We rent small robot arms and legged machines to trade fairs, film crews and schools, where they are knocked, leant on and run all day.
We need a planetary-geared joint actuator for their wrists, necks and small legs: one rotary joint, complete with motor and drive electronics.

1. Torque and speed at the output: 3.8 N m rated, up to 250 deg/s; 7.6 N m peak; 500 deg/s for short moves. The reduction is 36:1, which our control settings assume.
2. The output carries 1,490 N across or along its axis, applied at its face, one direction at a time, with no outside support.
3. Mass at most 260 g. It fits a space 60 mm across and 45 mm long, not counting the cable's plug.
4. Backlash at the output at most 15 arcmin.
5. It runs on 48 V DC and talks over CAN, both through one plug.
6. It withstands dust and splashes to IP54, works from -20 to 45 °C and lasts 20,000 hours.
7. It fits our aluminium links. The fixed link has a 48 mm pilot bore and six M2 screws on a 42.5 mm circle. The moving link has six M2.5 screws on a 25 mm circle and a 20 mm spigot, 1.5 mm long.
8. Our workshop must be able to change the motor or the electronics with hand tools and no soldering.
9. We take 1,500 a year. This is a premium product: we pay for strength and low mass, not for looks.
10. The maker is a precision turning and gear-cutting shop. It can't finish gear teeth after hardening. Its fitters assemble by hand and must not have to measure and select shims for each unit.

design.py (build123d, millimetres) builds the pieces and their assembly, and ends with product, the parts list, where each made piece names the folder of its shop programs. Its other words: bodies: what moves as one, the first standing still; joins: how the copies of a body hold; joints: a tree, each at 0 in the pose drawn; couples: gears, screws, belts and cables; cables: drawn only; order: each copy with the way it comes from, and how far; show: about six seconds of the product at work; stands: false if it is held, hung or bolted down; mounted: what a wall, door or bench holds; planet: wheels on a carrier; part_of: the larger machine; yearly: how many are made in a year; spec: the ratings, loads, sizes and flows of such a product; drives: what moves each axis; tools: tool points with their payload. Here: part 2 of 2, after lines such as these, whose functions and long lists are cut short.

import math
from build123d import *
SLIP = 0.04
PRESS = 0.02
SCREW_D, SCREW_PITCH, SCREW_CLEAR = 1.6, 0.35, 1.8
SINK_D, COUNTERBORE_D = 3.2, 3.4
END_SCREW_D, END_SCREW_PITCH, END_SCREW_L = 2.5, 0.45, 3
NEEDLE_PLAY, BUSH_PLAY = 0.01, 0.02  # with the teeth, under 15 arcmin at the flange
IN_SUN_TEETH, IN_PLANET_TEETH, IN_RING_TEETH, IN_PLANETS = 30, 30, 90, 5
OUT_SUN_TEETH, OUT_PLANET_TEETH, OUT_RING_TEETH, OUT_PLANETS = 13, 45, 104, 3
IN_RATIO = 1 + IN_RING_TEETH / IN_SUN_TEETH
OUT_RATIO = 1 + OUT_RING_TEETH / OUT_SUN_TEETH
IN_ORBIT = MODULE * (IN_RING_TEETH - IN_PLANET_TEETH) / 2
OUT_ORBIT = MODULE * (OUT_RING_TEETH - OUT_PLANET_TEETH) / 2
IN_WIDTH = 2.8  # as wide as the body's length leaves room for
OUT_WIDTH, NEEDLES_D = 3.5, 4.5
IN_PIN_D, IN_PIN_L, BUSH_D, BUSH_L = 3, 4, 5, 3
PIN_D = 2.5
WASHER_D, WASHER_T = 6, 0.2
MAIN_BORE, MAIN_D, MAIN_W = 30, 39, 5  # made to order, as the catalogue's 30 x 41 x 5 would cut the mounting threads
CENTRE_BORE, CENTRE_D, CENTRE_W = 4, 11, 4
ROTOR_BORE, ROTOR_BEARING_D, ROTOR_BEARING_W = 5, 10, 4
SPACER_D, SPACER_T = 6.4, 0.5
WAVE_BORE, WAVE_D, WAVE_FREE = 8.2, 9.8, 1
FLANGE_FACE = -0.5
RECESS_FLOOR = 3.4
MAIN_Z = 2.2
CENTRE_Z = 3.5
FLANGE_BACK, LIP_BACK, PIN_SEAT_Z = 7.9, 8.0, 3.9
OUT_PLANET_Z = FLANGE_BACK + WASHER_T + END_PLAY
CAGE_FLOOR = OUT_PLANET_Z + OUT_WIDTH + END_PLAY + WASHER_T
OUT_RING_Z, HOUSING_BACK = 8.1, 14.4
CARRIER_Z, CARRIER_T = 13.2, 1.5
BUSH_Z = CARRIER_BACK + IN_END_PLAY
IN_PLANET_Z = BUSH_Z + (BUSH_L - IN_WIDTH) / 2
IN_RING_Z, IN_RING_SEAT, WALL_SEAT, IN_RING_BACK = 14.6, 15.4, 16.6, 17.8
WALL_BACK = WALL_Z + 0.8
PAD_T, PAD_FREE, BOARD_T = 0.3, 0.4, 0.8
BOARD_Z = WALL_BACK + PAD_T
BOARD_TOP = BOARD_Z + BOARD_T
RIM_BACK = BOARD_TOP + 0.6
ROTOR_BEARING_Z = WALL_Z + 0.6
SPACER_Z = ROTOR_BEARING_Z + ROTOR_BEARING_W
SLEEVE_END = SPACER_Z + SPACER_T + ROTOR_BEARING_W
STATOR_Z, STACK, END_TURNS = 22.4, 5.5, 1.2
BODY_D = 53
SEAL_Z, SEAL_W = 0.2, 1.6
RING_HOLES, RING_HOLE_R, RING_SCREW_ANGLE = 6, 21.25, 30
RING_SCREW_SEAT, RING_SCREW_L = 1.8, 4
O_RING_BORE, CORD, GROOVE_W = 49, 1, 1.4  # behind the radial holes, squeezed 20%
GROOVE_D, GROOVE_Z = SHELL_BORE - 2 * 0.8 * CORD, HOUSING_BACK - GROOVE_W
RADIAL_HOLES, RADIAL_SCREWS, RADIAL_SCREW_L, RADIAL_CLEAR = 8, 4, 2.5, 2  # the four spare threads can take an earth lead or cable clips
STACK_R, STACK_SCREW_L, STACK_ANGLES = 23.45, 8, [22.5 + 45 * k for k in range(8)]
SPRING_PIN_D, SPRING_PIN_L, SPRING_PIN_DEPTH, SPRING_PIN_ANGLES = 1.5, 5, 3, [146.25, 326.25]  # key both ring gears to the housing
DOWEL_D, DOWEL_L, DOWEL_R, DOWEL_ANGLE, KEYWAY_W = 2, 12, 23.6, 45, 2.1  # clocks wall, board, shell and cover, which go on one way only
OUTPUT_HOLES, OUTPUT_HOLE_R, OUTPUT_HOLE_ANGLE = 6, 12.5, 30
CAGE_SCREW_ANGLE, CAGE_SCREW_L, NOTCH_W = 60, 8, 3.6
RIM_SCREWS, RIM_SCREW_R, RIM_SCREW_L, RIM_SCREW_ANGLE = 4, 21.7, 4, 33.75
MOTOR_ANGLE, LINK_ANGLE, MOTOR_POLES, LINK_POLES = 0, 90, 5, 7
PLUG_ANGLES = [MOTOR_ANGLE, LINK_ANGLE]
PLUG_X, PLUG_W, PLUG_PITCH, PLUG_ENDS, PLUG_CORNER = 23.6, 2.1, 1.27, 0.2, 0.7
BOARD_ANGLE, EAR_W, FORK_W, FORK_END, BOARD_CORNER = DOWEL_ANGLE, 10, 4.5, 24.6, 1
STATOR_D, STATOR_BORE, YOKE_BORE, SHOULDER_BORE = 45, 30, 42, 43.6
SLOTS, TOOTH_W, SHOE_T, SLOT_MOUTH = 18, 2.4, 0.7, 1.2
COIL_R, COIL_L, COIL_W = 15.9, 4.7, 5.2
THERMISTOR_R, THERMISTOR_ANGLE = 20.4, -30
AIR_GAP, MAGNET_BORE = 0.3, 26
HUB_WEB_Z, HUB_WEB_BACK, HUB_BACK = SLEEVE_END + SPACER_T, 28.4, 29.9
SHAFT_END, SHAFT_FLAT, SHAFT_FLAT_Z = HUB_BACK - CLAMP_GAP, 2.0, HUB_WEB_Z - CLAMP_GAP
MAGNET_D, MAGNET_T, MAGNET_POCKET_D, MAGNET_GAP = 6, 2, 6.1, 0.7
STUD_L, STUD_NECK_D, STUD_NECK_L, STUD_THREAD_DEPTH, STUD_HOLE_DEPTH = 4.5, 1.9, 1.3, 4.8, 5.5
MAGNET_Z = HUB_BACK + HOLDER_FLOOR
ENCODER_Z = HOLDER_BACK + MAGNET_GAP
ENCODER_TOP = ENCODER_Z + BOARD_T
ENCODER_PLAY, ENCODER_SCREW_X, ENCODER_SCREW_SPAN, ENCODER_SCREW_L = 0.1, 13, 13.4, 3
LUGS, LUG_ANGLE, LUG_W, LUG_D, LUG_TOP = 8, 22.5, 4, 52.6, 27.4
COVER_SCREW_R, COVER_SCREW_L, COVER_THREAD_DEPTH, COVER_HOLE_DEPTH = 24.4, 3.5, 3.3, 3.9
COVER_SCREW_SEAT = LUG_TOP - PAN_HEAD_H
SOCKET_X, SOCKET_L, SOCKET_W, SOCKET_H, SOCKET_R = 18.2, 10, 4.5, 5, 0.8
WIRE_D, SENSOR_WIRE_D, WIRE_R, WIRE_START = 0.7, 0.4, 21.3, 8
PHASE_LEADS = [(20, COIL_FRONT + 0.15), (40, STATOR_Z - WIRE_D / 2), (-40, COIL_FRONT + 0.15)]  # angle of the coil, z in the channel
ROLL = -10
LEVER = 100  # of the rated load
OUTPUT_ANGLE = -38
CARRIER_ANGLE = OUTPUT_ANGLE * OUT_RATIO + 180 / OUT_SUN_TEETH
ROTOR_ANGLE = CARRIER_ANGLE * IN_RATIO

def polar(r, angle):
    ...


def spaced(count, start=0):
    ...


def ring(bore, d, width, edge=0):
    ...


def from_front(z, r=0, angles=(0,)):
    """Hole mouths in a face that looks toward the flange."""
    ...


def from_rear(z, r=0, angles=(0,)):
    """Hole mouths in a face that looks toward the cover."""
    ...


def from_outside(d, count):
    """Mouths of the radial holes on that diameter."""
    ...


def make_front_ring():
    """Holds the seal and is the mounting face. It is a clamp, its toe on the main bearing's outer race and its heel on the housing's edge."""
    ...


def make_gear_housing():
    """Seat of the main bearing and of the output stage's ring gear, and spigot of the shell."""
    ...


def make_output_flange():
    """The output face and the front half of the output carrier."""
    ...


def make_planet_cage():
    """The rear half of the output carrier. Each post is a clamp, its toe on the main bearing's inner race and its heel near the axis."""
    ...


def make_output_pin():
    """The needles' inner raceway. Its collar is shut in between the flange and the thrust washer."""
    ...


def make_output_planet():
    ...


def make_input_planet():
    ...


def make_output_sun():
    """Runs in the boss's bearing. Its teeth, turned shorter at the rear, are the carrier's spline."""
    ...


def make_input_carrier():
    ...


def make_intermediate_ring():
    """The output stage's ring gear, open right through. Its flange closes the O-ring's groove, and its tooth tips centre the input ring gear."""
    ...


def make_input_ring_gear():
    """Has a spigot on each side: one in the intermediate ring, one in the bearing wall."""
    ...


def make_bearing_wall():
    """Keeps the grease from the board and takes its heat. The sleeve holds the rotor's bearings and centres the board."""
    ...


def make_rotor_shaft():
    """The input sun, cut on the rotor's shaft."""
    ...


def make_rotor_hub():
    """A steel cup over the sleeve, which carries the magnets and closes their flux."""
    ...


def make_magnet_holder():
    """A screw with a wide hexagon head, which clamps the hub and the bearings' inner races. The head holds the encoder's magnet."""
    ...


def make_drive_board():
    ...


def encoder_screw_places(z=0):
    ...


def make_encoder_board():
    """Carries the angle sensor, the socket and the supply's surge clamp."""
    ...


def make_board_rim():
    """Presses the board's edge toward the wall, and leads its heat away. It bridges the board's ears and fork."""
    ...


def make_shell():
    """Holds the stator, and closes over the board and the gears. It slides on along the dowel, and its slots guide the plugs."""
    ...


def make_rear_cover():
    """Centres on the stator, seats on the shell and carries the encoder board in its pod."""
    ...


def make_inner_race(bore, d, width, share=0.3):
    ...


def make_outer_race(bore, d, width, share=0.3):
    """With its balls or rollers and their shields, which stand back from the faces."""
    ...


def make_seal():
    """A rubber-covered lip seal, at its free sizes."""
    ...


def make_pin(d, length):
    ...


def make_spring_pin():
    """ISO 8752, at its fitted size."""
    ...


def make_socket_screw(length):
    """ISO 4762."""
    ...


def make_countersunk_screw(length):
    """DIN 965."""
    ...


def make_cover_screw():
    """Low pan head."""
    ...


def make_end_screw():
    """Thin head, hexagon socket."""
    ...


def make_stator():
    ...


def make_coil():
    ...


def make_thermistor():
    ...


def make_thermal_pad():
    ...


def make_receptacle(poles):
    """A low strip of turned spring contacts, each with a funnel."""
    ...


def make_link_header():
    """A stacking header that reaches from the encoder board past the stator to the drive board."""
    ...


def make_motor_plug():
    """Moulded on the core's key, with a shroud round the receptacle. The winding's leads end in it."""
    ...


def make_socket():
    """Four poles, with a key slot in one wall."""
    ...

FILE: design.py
# ---- Places. The unit lies on its side with the flange toward -Y.
UNIT = Pos(0, 0, BODY_D / 2) * Rot(-90, 0, 0) * Rot(0, 0, ROLL)
MOTOR_SIDE, LINK_SIDE = (UNIT * Rot(0, 0, a) for a in PLUG_ANGLES)
OUTPUT = UNIT * Rot(0, 0, OUTPUT_ANGLE)
CARRIER = UNIT * Rot(0, 0, CARRIER_ANGLE)
ROTOR = UNIT * Rot(0, 0, ROTOR_ANGLE)
OUT_ANGLES = spaced(OUT_PLANETS, OUTPUT_ANGLE)
IN_ANGLES = spaced(IN_PLANETS, CARRIER_ANGLE)


def planet_places(orbit, angles, teeth, ring_teeth, z):
    """Each planet as it stands after rolling to its angle in the ring gear."""
    return [UNIT * Pos(*polar(orbit, a), z) * Rot(0, 0, a * (1 - ring_teeth / teeth) + 180 / teeth) for a in angles]


def on_out_pins(z):
    return planet_places(OUT_ORBIT, OUT_ANGLES, OUT_PLANET_TEETH, OUT_RING_TEETH, z)


def on_in_pins(z):
    return planet_places(IN_ORBIT, IN_ANGLES, IN_PLANET_TEETH, IN_RING_TEETH, z)


if __name__ == "__main__":
    output_planet, input_planet = make_output_planet(), make_input_planet()
    output_pin, input_pin, spring_pin = make_output_pin(), make_pin(IN_PIN_D, IN_PIN_L), make_spring_pin()
    output_needles = ring(PIN_D + NEEDLE_PLAY, NEEDLES_D, OUT_WIDTH, 0.1)
    input_bush = ring(IN_PIN_D + BUSH_PLAY, BUSH_D + PRESS, BUSH_L, 0.1)
    washer, spacer = ring(PIN_D + 0.1, WASHER_D, WASHER_T), ring(ROTOR_BORE + SLIP, SPACER_D, SPACER_T)
    rotor_inner = make_inner_race(ROTOR_BORE, ROTOR_BEARING_D, ROTOR_BEARING_W)
    rotor_outer = make_outer_race(ROTOR_BORE, ROTOR_BEARING_D, ROTOR_BEARING_W)
    ring_screw, cage_screw, wall_screw, encoder_screw = map(make_socket_screw, (RING_SCREW_L, CAGE_SCREW_L, STACK_SCREW_L, ENCODER_SCREW_L))
    shell_screw, rim_screw = map(make_countersunk_screw, (RADIAL_SCREW_L, RIM_SCREW_L))
    cover_screw, coil = make_cover_screw(), make_coil()
    rotor_bearing_places = [Pos(0, 0, ROTOR_BEARING_Z), Pos(0, 0, SPACER_Z + SPACER_T)]
    assembly = Compound(children=[
        UNIT * make_gear_housing(),  # Gear housing-1
        UNIT * make_front_ring(),  # Front ring-1
        UNIT * Pos(0, 0, SEAL_Z) * make_seal(),  # Output seal-1
        *[UNIT * p * ring_screw for p in from_front(RING_SCREW_SEAT, RING_HOLE_R, spaced(RING_HOLES, RING_SCREW_ANGLE))],  # Ring screw
        UNIT * Pos(0, 0, MAIN_Z) * make_outer_race(MAIN_BORE, MAIN_D, MAIN_W, 0.42),  # Main bearing outer-1
        OUTPUT * Pos(0, 0, MAIN_Z) * make_inner_race(MAIN_BORE, MAIN_D, MAIN_W, 0.42),  # Main bearing inner-1
        UNIT * Pos(0, 0, GROOVE_Z + GROOVE_W / 2) * Torus((GROOVE_D + CORD) / 2, CORD / 2),  # Shell O-ring-1
        OUTPUT * make_output_flange(),  # Output flange-1
        OUTPUT * make_planet_cage(),  # Planet cage-1
        *[OUTPUT * p * cage_screw for p in from_front(RECESS_FLOOR, OUT_ORBIT, spaced(OUT_PLANETS, CAGE_SCREW_ANGLE))],  # Cage screw
        *[p * output_pin for p in on_out_pins(0)],  # Output pin
        *[p * output_needles for p in on_out_pins(OUT_PLANET_Z)],  # Output needles
        *[p * output_planet for p in on_out_pins(OUT_PLANET_Z)],  # Output planet
        *[p * washer for p in on_out_pins(FLANGE_BACK) + on_out_pins(CAGE_FLOOR - WASHER_T)],  # Thrust washer
        OUTPUT * Pos(0, 0, CENTRE_Z) * make_outer_race(CENTRE_BORE, CENTRE_D, CENTRE_W),  # Centre bearing outer-1
        CARRIER * Pos(0, 0, CENTRE_Z) * make_inner_race(CENTRE_BORE, CENTRE_D, CENTRE_W),  # Centre bearing inner-1
        CARRIER * make_output_sun(),  # Output sun-1
        CARRIER * from_front(CENTRE_Z)[0] * make_end_screw(),  # End screw-1
        CARRIER * Pos(0, 0, CARRIER_Z) * make_input_carrier(),  # Input carrier-1
        *[p * input_pin for p in on_in_pins(CARRIER_Z)],  # Input pin
        *[p * input_bush for p in on_in_pins(BUSH_Z)],  # Input bush
        *[p * input_planet for p in on_in_pins(IN_PLANET_Z)],  # Input planet
        UNIT * make_intermediate_ring(),  # Intermediate ring-1
        UNIT * make_input_ring_gear(),  # Input ring gear-1
        *[UNIT * p * spring_pin for p in from_rear(HOUSING_BACK - SPRING_PIN_DEPTH, STACK_R, SPRING_PIN_ANGLES)],  # Spring pin
        UNIT * make_bearing_wall(),  # Bearing wall-1
        UNIT * Pos(*polar(DOWEL_R, DOWEL_ANGLE), IN_RING_SEAT) * make_pin(DOWEL_D, DOWEL_L),  # Dowel-1
        *[UNIT * p * wall_screw for p in from_rear(WALL_BACK, STACK_R, STACK_ANGLES)],  # Wall screw
        *[UNIT * p * rotor_outer for p in rotor_bearing_places],  # Rotor bearing outer
        *[ROTOR * p * rotor_inner for p in rotor_bearing_places],  # Rotor bearing inner
        UNIT * Pos(0, 0, SPACER_Z) * ring(WAVE_BORE, WAVE_D, SPACER_T),  # Wave washer-1
        *[ROTOR * Pos(0, 0, z) * spacer for z in (SPACER_Z, SLEEVE_END)],  # Bearing spacer
        ROTOR * make_rotor_shaft(),  # Rotor shaft-1
        ROTOR * make_rotor_hub(),  # Rotor hub-1
        ROTOR * make_magnet_holder(),  # Magnet holder-1
        ROTOR * Pos(0, 0, STATOR_Z) * ring(MAGNET_BORE, STATOR_BORE - 2 * AIR_GAP, STACK, 0.1),  # Magnet ring-1
        ROTOR * Pos(0, 0, MAGNET_Z) * make_pin(MAGNET_D, MAGNET_T),  # Encoder magnet-1
        UNIT * Pos(0, 0, WALL_BACK) * make_thermal_pad(),  # Thermal pad-1
        UNIT * Pos(0, 0, BOARD_Z) * Rot(0, 0, BOARD_ANGLE) * make_drive_board(),  # Drive board-1
        MOTOR_SIDE * Pos(PLUG_X, 0, BOARD_TOP) * make_receptacle(MOTOR_POLES),  # Motor receptacle-1
        LINK_SIDE * Pos(PLUG_X, 0, BOARD_TOP) * make_receptacle(LINK_POLES),  # Link receptacle-1
        UNIT * make_board_rim(),  # Board rim-1
        *[UNIT * p * rim_screw for p in from_rear(RIM_BACK, RIM_SCREW_R, spaced(RIM_SCREWS, RIM_SCREW_ANGLE))],  # Rim screw
        UNIT * make_shell(),  # Shell-1
        *[UNIT * p * shell_screw for p in from_outside(BODY_D, RADIAL_SCREWS)],  # Shell screw
        MOTOR_SIDE * Pos(0, 0, STATOR_Z) * make_stator(),  # Stator-1
        MOTOR_SIDE * make_motor_plug(),  # Motor plug-1
        *[UNIT * Rot(0, 0, a) * Pos(COIL_R, 0, STATOR_Z + STACK / 2) * coil for a in spaced(SLOTS)],  # Coil
        UNIT * Pos(*polar(THERMISTOR_R, THERMISTOR_ANGLE), STATOR_Z) * make_thermistor(),  # Thermistor-1
        UNIT * make_rear_cover(),  # Rear cover-1
        *[UNIT * p * cover_screw for p in from_rear(COVER_SCREW_SEAT, COVER_SCREW_R, spaced(LUGS, LUG_ANGLE))],  # Cover screw
        LINK_SIDE * Pos(0, 0, ENCODER_Z) * make_encoder_board(),  # Encoder board-1
        *[LINK_SIDE * p * encoder_screw for p in encoder_screw_places(ENCODER_Z)],  # Encoder screw
        LINK_SIDE * Pos(PLUG_X, 0) * make_link_header(),  # Link header-1
        LINK_SIDE * Pos(SOCKET_X, 0, ENCODER_TOP) * make_socket(),  # Socket-1
    ])


# ---- Product
def copies(name, count, first=1):
    return [f"{name}-{k}" for k in range(first, first + count)]


def point(z, r=0, angle=0, side=0):
    """A point of the unit in the room; side is square to the radius."""
    return [round(v, 3) for v in (UNIT * Rot(0, 0, angle) * Pos(r, side, z)).position]


def way(z=0, r=0, angle=0, side=0):
    return [round(a - b, 3) for a, b in zip(point(z, r, angle, side), point(0))]


def made(folder, material, finish, **more):
    return {"folder": folder, "material": material, "finish": finish, **more}


def bought(name, finish, material, grams, **more):
    return {"bought": name, "finish": finish, "material": material, "grams": grams, **more}


def thread(male, d, pitch, start, end):
    return {"male": male, "d": d, "pitch": pitch, "from": [0, 0, start], "to": [0, 0, end]}


def countersunk(length, grams):
    return bought(f"DIN 965 countersunk screw M1.6x{length}, cross recess, A2, with locking patch", "stainless steel", "stainless steel 304", grams,
                  threads=[thread(True, SCREW_D, SCREW_PITCH, -(SINK_D - SCREW_D) / 2, -length)])


def put(names, side, travel):
    return {"put": [names] if isinstance(names, str) else names, "from": side, "travel": travel}


def receptacle(poles, grams):
    return bought(f"{poles}-pole receptacle strip, {PLUG_PITCH} mm pitch, turned contacts, 3 A 100 V, 125 C", "black plastic", "PPS-GF40", grams)


def lead(d, colour, r, z, angle, end_r, end_z):
    """From the motor plug along the channel, to its end at that angle."""
    side = math.copysign(1, angle)
    start, leaves = side * WIRE_START, angle - side * 5
    stations = [(r, z, start + (leaves - start) * k / 3) for k in range(4)] + [(end_r, end_z, angle)]
    return {"d": d, "finish": f"{colour} rubber", "through": [["frame", point(z, r, a), way(angle=a, side=side)] for r, z, a in stations]}


FRONT, REAR = way(-1), way(1)
GEAR_STEEL, RING_STEEL, BEARING_STEEL = "case-hardening steel 16MnCr5", "alloy steel 42CrMo4", "bearing steel 100Cr6"
HUB_STEEL, STAINLESS = "free-cutting steel 11SMnPb30", "stainless steel 303"
AL_7075, AL_6061 = "aluminium 7075-T6", "aluminium 6061-T6"
# 1,490 N across the flange's face, with its 8 N m of tilt, counts as 2 kN on the main bearing: half its static rating.
MAIN_BEARING = "thin crossed roller bearing 30 x 39 x 5, width -0.02, full complement, static 4 kN, dynamic 2.7 kN, made to order"
CENTRE_BEARING = "ball bearing 694-2RS, 4 x 11 x 4"
ROTOR_BEARING = "ball bearing MR105-ZZ, 5 x 10 x 4"
# 0.11 N m/A and 1.7 ohm a phase. Holding the rated load costs 5 W in the copper, which leaves through shell and housing into a metal link.
STATOR = "frameless motor stator 45 x 5.5, 18 coils, 48 V, rated 20 W and 0.135 N m, peak 0.27 N m, class H, with thermistor and plug"
OUT_PLANET_BODIES = [f"output planet {k + 1}" for k in range(OUT_PLANETS)]
IN_PLANET_BODIES = [f"input planet {k + 1}" for k in range(IN_PLANETS)]

product = {
    "name": "Planetary robot joint actuator, 36:1, 3.8 N m",
    "yearly": 1500,
    "part_of": "robot arm or leg",
    "stands": False,
    "mounted": ["Front ring-1"],
    "pieces": {
        "Gear housing": made("gear_housing", AL_7075, "nickel"),
        "Front ring": made("front_ring", AL_7075, "aluminium"),
        "Output flange": made("output_flange", AL_7075, "aluminium"),
        "Planet cage": made("planet_cage", RING_STEEL, "steel"),
        "Output pin": made("output_pin", GEAR_STEEL, "steel"),
        "Output planet": made("output_planet", GEAR_STEEL, "steel"),
        "Output sun": made("output_sun", GEAR_STEEL, "steel"),
        "Input carrier": made("input_carrier", "steel C45", "steel"),
        "Input planet": made("input_planet", GEAR_STEEL, "steel"),
        "Intermediate ring": made("intermediate_ring", RING_STEEL, "steel"),
        "Input ring gear": made("input_ring_gear", RING_STEEL, "steel"),
        "Bearing wall": made("bearing_wall", AL_6061, "aluminium"),
        "Rotor shaft": made("rotor_shaft", GEAR_STEEL, "steel", threads=[thread(False, END_SCREW_D, END_SCREW_PITCH, SHAFT_END, SHAFT_END - STUD_THREAD_DEPTH)]),
        "Rotor hub": made("rotor_hub", HUB_STEEL, "zinc steel"),
        "Magnet holder": made("magnet_holder", STAINLESS, "stainless steel", threads=[thread(True, END_SCREW_D, END_SCREW_PITCH, HUB_BACK - STUD_NECK_L, HUB_BACK - STUD_L)]),
        "Drive board": made("drive_board", "FR4", "green plastic"),
        "Encoder board": made("encoder_board", "FR4", "green plastic"),
        "Board rim": made("board_rim", AL_6061, "gold"),
        "Shell": made("shell", AL_6061, "black anodised"),
        "Rear cover": made("rear_cover", AL_6061, "black anodised"),
        "Main bearing outer": bought(MAIN_BEARING, "steel", BEARING_STEEL, 10),
        "Main bearing inner": bought(MAIN_BEARING, "steel", BEARING_STEEL, 7),
        "Centre bearing outer": bought(CENTRE_BEARING, "blackened steel", BEARING_STEEL, 1.3),
        "Centre bearing inner": bought(CENTRE_BEARING, "steel", BEARING_STEEL, 0.4),
        "Rotor bearing outer": bought(ROTOR_BEARING, "steel", BEARING_STEEL, 0.9),
        "Rotor bearing inner": bought(ROTOR_BEARING, "steel", BEARING_STEEL, 0.4),
        "Output seal": bought("rotary lip seal 30.5 x 36 x 1.6, NBR, made to order", "black rubber", "rubber NBR", 0.6),
        "Shell O-ring": {"bought": f"ORING {O_RING_BORE}x{CORD}", "finish": "black rubber", "material": "rubber NBR"},
        "Input pin": bought(f"hardened and ground roller {IN_PIN_D} x {IN_PIN_L}", "steel", BEARING_STEEL, 0.22),
        "Output needles": bought("needle roller bearing, caged set 2.5 x 4.5 x 3.5, made to order", "steel", BEARING_STEEL, 0.22),
        "Input bush": bought(f"oiled sintered bronze bush ISO 2795 {IN_PIN_D} x {BUSH_D} x {BUSH_L}", "bronze", "sintered bronze", 0.25),
        "Thrust washer": bought("hardened shim washer 2.6 x 6 x 0.2", "steel", "spring steel", 0.04),
        "Bearing spacer": bought("ground shim ring 5 x 6.4 x 0.5", "steel", "spring steel", 0.06),
        "Wave washer": bought(f"bearing preload wave washer {WAVE_BORE} x {WAVE_D}, free height {WAVE_FREE}, 12 N", "steel", "spring steel", 0.03),
        "Dowel": {"bought": f"ISO2338 {DOWEL_D}x{DOWEL_L}"},
        "Spring pin": bought(f"slotted spring pin ISO 8752 {SPRING_PIN_D} x {SPRING_PIN_L}", "blackened steel", "spring steel", 0.04),
        # These and the magnet holder go in with thread locker. A pull of 1,490 N loads a ring screw to 0.45 of its yield and a cage screw to 0.65.
        "Ring screw": {"bought": f"ISO4762 M1.6x{RING_SCREW_L} 12.9", "finish": "zinc steel"},
        "Cage screw": {"bought": f"ISO4762 M1.6x{CAGE_SCREW_L} 12.9", "finish": "zinc steel"},
        "Wall screw": {"bought": f"ISO4762 M1.6x{STACK_SCREW_L} 12.9"},
        "Encoder screw": {"bought": f"ISO4762 M1.6x{ENCODER_SCREW_L} A2"},
        "Shell screw": countersunk(RADIAL_SCREW_L, 0.05),
        "Rim screw": countersunk(RIM_SCREW_L, 0.07),
        "Cover screw": bought(f"low pan head screw M1.6x{COVER_SCREW_L}, cross recess, A2, with locking patch", "stainless steel", "stainless steel 304", 0.07,
                              threads=[thread(True, SCREW_D, SCREW_PITCH, 0, -COVER_SCREW_L)]),
        "End screw": bought("thin-head socket screw M2.5x3, with locking patch", "blackened steel", RING_STEEL, 0.25, threads=[thread(True, END_SCREW_D, END_SCREW_PITCH, 0, -END_SCREW_L)]),
        # One wound unit: core, coils, thermistor and plug. The leads are among the cables; the star point is inside it
        "Stator": bought(STATOR, "blackened steel", "electrical steel M270-35A", 21),
        "Coil": bought(STATOR, "copper", "copper", 0.78),
        "Thermistor": bought(STATOR, "black plastic", "glass", 0.02),
        "Motor plug": bought(STATOR, "black plastic", "PPS-GF40", 0.15),
        "Magnet ring": bought("frameless motor rotor 29.4 x 26 x 5.5, 20 segments, NdFeB N42SH for 150 C, sleeved", "stainless steel", "NdFeB N42SH", 6.1),
        "Encoder magnet": bought(f"disc magnet {MAGNET_D} x {MAGNET_T}, magnetised across its diameter, NdFeB N35SH for 150 C", "nickel", "NdFeB N35SH", 0.42),
        "Motor receptacle": receptacle(MOTOR_POLES, 0.1),
        "Link receptacle": receptacle(LINK_POLES, 0.14),
        "Link header": bought(f"{LINK_POLES}-pole stacking header, {PLUG_PITCH} mm pitch, 3 A 100 V, 125 C", "black plastic", "PPS-GF40", 0.3),
        "Thermal pad": bought(f"thermal pad {PAD_FREE}, soft, die-cut, 3 W/mK", "grey rubber", "silicone", 1),
        "Socket": bought("keyed 4-pole socket, 2 mm pitch, 3 A 250 V, potted", "black plastic", "PBT-GF30 V0", 0.4),
    },
    "bodies": {
        "frame": ["Gear housing-1"],
        "output": ["Output flange-1", "Planet cage-1", "Main bearing inner-1", "Centre bearing outer-1", *copies("Cage screw", OUT_PLANETS),
                   *copies("Output pin", OUT_PLANETS), *copies("Thrust washer", 2 * OUT_PLANETS)],
        "input carrier": ["Input carrier-1", "Output sun-1", "Centre bearing inner-1", "End screw-1", *copies("Input pin", IN_PLANETS)],
        "rotor": ["Rotor shaft-1", "Rotor hub-1", "Magnet ring-1", "Magnet holder-1", "Encoder magnet-1", *copies("Bearing spacer", 2), *copies("Rotor bearing inner", 2)],
        **{body: [f"Output planet-{k}", f"Output needles-{k}"] for k, body in enumerate(OUT_PLANET_BODIES, 1)},
        **{body: [f"Input planet-{k}", f"Input bush-{k}"] for k, body in enumerate(IN_PLANET_BODIES, 1)},
    },
    "joins": [
        ["Output seal-1", "Front ring-1", "press"],
        ["Main bearing inner-1", "Output flange-1", "press"],  # a light fit that centres it; the cage's posts hold it
        ["Centre bearing outer-1", "Output flange-1", "glue"],  # retaining compound, as the warm aluminium would let a press fit go
        *[[pin, "Output flange-1", "press"] for pin in copies("Output pin", OUT_PLANETS)],
        *[[pin, "Input carrier-1", "press"] for pin in copies("Input pin", IN_PLANETS)],  # shut in between cage and wall
        *[[f"Input bush-{k}", f"Input planet-{k}", "press"] for k in range(1, IN_PLANETS + 1)],  # its ends stand proud, and take the thrust
        *[[pin, "Gear housing-1", "press"] for pin in copies("Spring pin", len(SPRING_PIN_ANGLES))],
        ["Dowel-1", "Bearing wall-1", "press"],  # m6 in H7
        ["Output sun-1", "Input carrier-1", "press"],
        ["Rotor bearing outer-1", "Bearing wall-1", "glue"],  # retaining compound; the second bearing slides on the wave washer
        ["Magnet ring-1", "Rotor hub-1", "glue"],
        ["Encoder magnet-1", "Magnet holder-1", "glue"],
        ["Stator-1", "Shell-1", "press"],  # shrunk in with retaining compound, and keyed
        ["Motor receptacle-1", "Drive board-1", "solder"],
        ["Link receptacle-1", "Drive board-1", "solder"],
        ["Link header-1", "Encoder board-1", "solder"],
        ["Socket-1", "Encoder board-1", "solder"],
        ["Socket-1", "Rear cover-1", "glue"],  # potted in its window
    ],
    "joints": [
        {"name": "output", "type": "hinge", "on": "frame", "moves": "output", "at": point(MAIN_Z + MAIN_W / 2), "axis": REAR},
        {"name": "input carrier", "type": "hinge", "on": "output", "moves": "input carrier", "at": point(CENTRE_Z + CENTRE_W / 2), "axis": REAR},
        {"name": "rotor", "type": "hinge", "on": "frame", "moves": "rotor", "at": point(SPACER_Z), "axis": REAR},
        *[{"name": body, "type": "hinge", "on": "output", "moves": body, "at": point(OUT_PLANET_Z + OUT_WIDTH / 2, OUT_ORBIT, a), "axis": REAR}
          for body, a in zip(OUT_PLANET_BODIES, OUT_ANGLES)],
        *[{"name": body, "type": "hinge", "on": "input carrier", "moves": body, "at": point(IN_PLANET_Z + IN_WIDTH / 2, IN_ORBIT, a), "axis": REAR}
          for body, a in zip(IN_PLANET_BODIES, IN_ANGLES)],
    ],
    # Each gear follows the one before it; all ratios are counted from the output
    "couples": [
        *[{"follows": body, "drive": "output", "ratio": -OUT_RING_TEETH / OUT_PLANET_TEETH, "between": [f"Output planet-{k}", "Intermediate ring-1"], "planet": True}
          for k, body in enumerate(OUT_PLANET_BODIES, 1)],
        {"follows": "input carrier", "drive": "output", "ratio": OUT_RATIO - 1, "between": ["Output sun-1", "Output planet-1"], "planet": True},
        *[{"follows": body, "drive": "output", "ratio": -OUT_RATIO * IN_RING_TEETH / IN_PLANET_TEETH, "between": [f"Input planet-{k}", "Input ring gear-1"], "planet": True}
          for k, body in enumerate(IN_PLANET_BODIES, 1)],
        {"follows": "rotor", "drive": "output", "ratio": OUT_RATIO * IN_RATIO, "between": ["Rotor shaft-1", "Input planet-1"], "planet": True},
    ],
    # Rated torque holds up to 250 deg/s; 500 is the top speed, for short moves.
    # The motor turns the rotor, and the gears turn the output. Its torque and speed are given at the output
    "drives": [{"joint": "output", "by": ["Stator-1", "Magnet ring-1"], "rated": 3.8, "peak": 7.6, "speed": 500, "brake": False}],
    "tools": [{"on": "Output flange-1", "at": point(FLANGE_FACE, LEVER, -ROLL), "payload_kg": 3.8}],
    # Rails: 48 V, 0.6 A at rated torque and 250 deg/s, 1 A at 500 deg/s and 2.5 A peak, from the robot's fuse and its contactor, which is the stop.
    #   It comes in at the socket, passes the surge clamp and damper on the encoder board, and goes down the link header to the drive board.
    #   8 V, 0.05 A, from a 150 V step-down converter, for the gates. 3.3 V, 0.07 A, from a second converter, for controller, sensor and bus.
    #   Braking feeds the robot's supply. If that can't take it, the controller shorts the phases at 54 V, and the winding takes the energy.
    # Motor: three half bridges on the drive board, 1.25 A rated and 2.5 A peak, through the motor plug and three AWG 28 leads to the coils.
    # Thermistor: the controller's analogue input, through the motor plug and two thin leads.
    # Encoder: its 3.3 V, clock and data pass the link header. It reads the rotor, so the robot homes the joint after a loss of power.
    # CAN bus: the drive board's transceiver, through the link header to the socket. There is no brake and no fan.
    "cables": [
        *[lead(WIRE_D, colour, WIRE_R, z, a, COIL_R + COIL_L + WIRE_D / 2, z) for colour, (a, z) in zip(("yellow", "green", "blue"), PHASE_LEADS)],
        *[lead(SENSOR_WIRE_D, "white", WIRE_R + side * SENSOR_WIRE_D / 2, STATOR_Z - SENSOR_WIRE_D / 2, THERMISTOR_ANGLE,
               THERMISTOR_R + (1 + side / 2) * SENSOR_WIRE_D, STATOR_Z - SENSOR_WIRE_D / 2) for side in (-1, 1)],
    ],
    "order": [
        {"put": ["Gear housing-1"]},
        {"group": "flange", "steps": [
            {"put": ["Output flange-1"]},
            put(copies("Output pin", OUT_PLANETS), REAR, 15),
            put(["Centre bearing outer-1", "Centre bearing inner-1"], FRONT, 12),
            put(["Main bearing outer-1", "Main bearing inner-1"], REAR, 15)]},
        put("@flange", FRONT, 15),
        {"group": "front ring", "steps": [{"put": ["Front ring-1"]}, put("Output seal-1", FRONT, 5)]},
        put("@front ring", FRONT, 8),
        put(copies("Ring screw", RING_HOLES), FRONT, 10),
        put(copies("Thrust washer", OUT_PLANETS), REAR, 12),
        put(copies("Output needles", OUT_PLANETS), REAR, 12),
        put(copies("Output planet", OUT_PLANETS), REAR, 12),
        put(copies("Thrust washer", OUT_PLANETS, OUT_PLANETS + 1), REAR, 12),
        put("Planet cage-1", REAR, 15),
        put(copies("Cage screw", OUT_PLANETS), FRONT, 15),
        {"group": "carrier", "steps": [
            {"put": ["Input carrier-1"]},
            put("Output sun-1", FRONT, 5),
            put(copies("Input pin", IN_PLANETS), REAR, 5)]},
        put("@carrier", REAR, 18),
        put("End screw-1", FRONT, 10),
        put("Shell O-ring-1", REAR, 8),
        put("Intermediate ring-1", REAR, 10),
        put("Input ring gear-1", REAR, 8),
        put(copies("Spring pin", len(SPRING_PIN_ANGLES)), REAR, 10),
        *[step for k, body in enumerate(IN_PLANET_BODIES, 1) for step in (
            {"group": body, "steps": [{"put": [f"Input planet-{k}"]}, put(f"Input bush-{k}", REAR, 5)]}, put(f"@{body}", REAR, 8))],
        {"group": "wall", "steps": [
            {"put": ["Bearing wall-1"]},
            put("Dowel-1", REAR, 12),
            put(["Rotor bearing outer-1", "Rotor bearing inner-1"], REAR, 12),
            put("Rotor shaft-1", FRONT, 15),
            put(["Wave washer-1", "Bearing spacer-1"], REAR, 10),
            put(["Rotor bearing outer-2", "Rotor bearing inner-2"], REAR, 10)]},
        put("@wall", REAR, 8),
        put(copies("Wall screw", len(STACK_ANGLES)), REAR, 20),
        put("Thermal pad-1", REAR, 15),
        {"group": "drive board", "steps": [{"put": ["Drive board-1"]}, put(["Motor receptacle-1", "Link receptacle-1"], REAR, 5)]},
        put("@drive board", REAR, 15),
        put("Board rim-1", REAR, 15),
        put(copies("Rim screw", RIM_SCREWS), REAR, 15),
        {"group": "rotor", "steps": [{"put": ["Rotor hub-1"]}, put("Magnet ring-1", FRONT, 8)]},
        put("Bearing spacer-2", REAR, 5),
        put("@rotor", REAR, 12),
        {"group": "holder", "steps": [{"put": ["Magnet holder-1"]}, put("Encoder magnet-1", REAR, 5)]},
        put("@holder", REAR, 8),
        {"group": "motor", "steps": [{"put": ["Shell-1"]}, put(["Stator-1", *copies("Coil", SLOTS), "Thermistor-1", "Motor plug-1"], REAR, 10)]},
        put("@motor", REAR, 28),
        *[put(screw, way(0, 1, a), 5) for screw, a in zip(copies("Shell screw", RADIAL_SCREWS), spaced(RADIAL_SCREWS))],
        {"group": "encoder", "steps": [{"put": ["Encoder board-1"]}, put("Link header-1", FRONT, 5), put("Socket-1", REAR, 5)]},
        {"group": "cover", "steps": [{"put": ["Rear cover-1"]}, put("@encoder", FRONT, 16), put(copies("Encoder screw", 2), FRONT, 12)]},
        put("@cover", REAR, 16),
        put(copies("Cover screw", LUGS), REAR, 15),
    ],
    "show": [{"move": {"output": 180}, "seconds": 1.5}, {"move": {"output": -90}, "seconds": 1.5}, {"move": {"output": 360}, "seconds": 3}],
    # For IP54 the joint faces of front ring and cover, the ring's relief and the cage screws' heads take flange sealant that is not drawn
    "spec": {
        "size": [BODY_D, ENCODER_TOP + SOCKET_H - FLANGE_FACE, BODY_D], "grams": 230, "volts": 48, "watts": 30, "ip": 54,
        "mates": [["Front ring-1", f"PCD {2 * RING_HOLE_R:g}"], ["Output flange-1", f"PCD {2 * OUTPUT_HOLE_R:g}"]],
        "loads": [*[{"on": "Output flange-1", "newtons": 1490, "way": along, "at": point(FLANGE_FACE)} for along in ([0, 0, -1], REAR, FRONT)],
                  {"joint": "output", "newton_metres": 7.6}],
    },
}
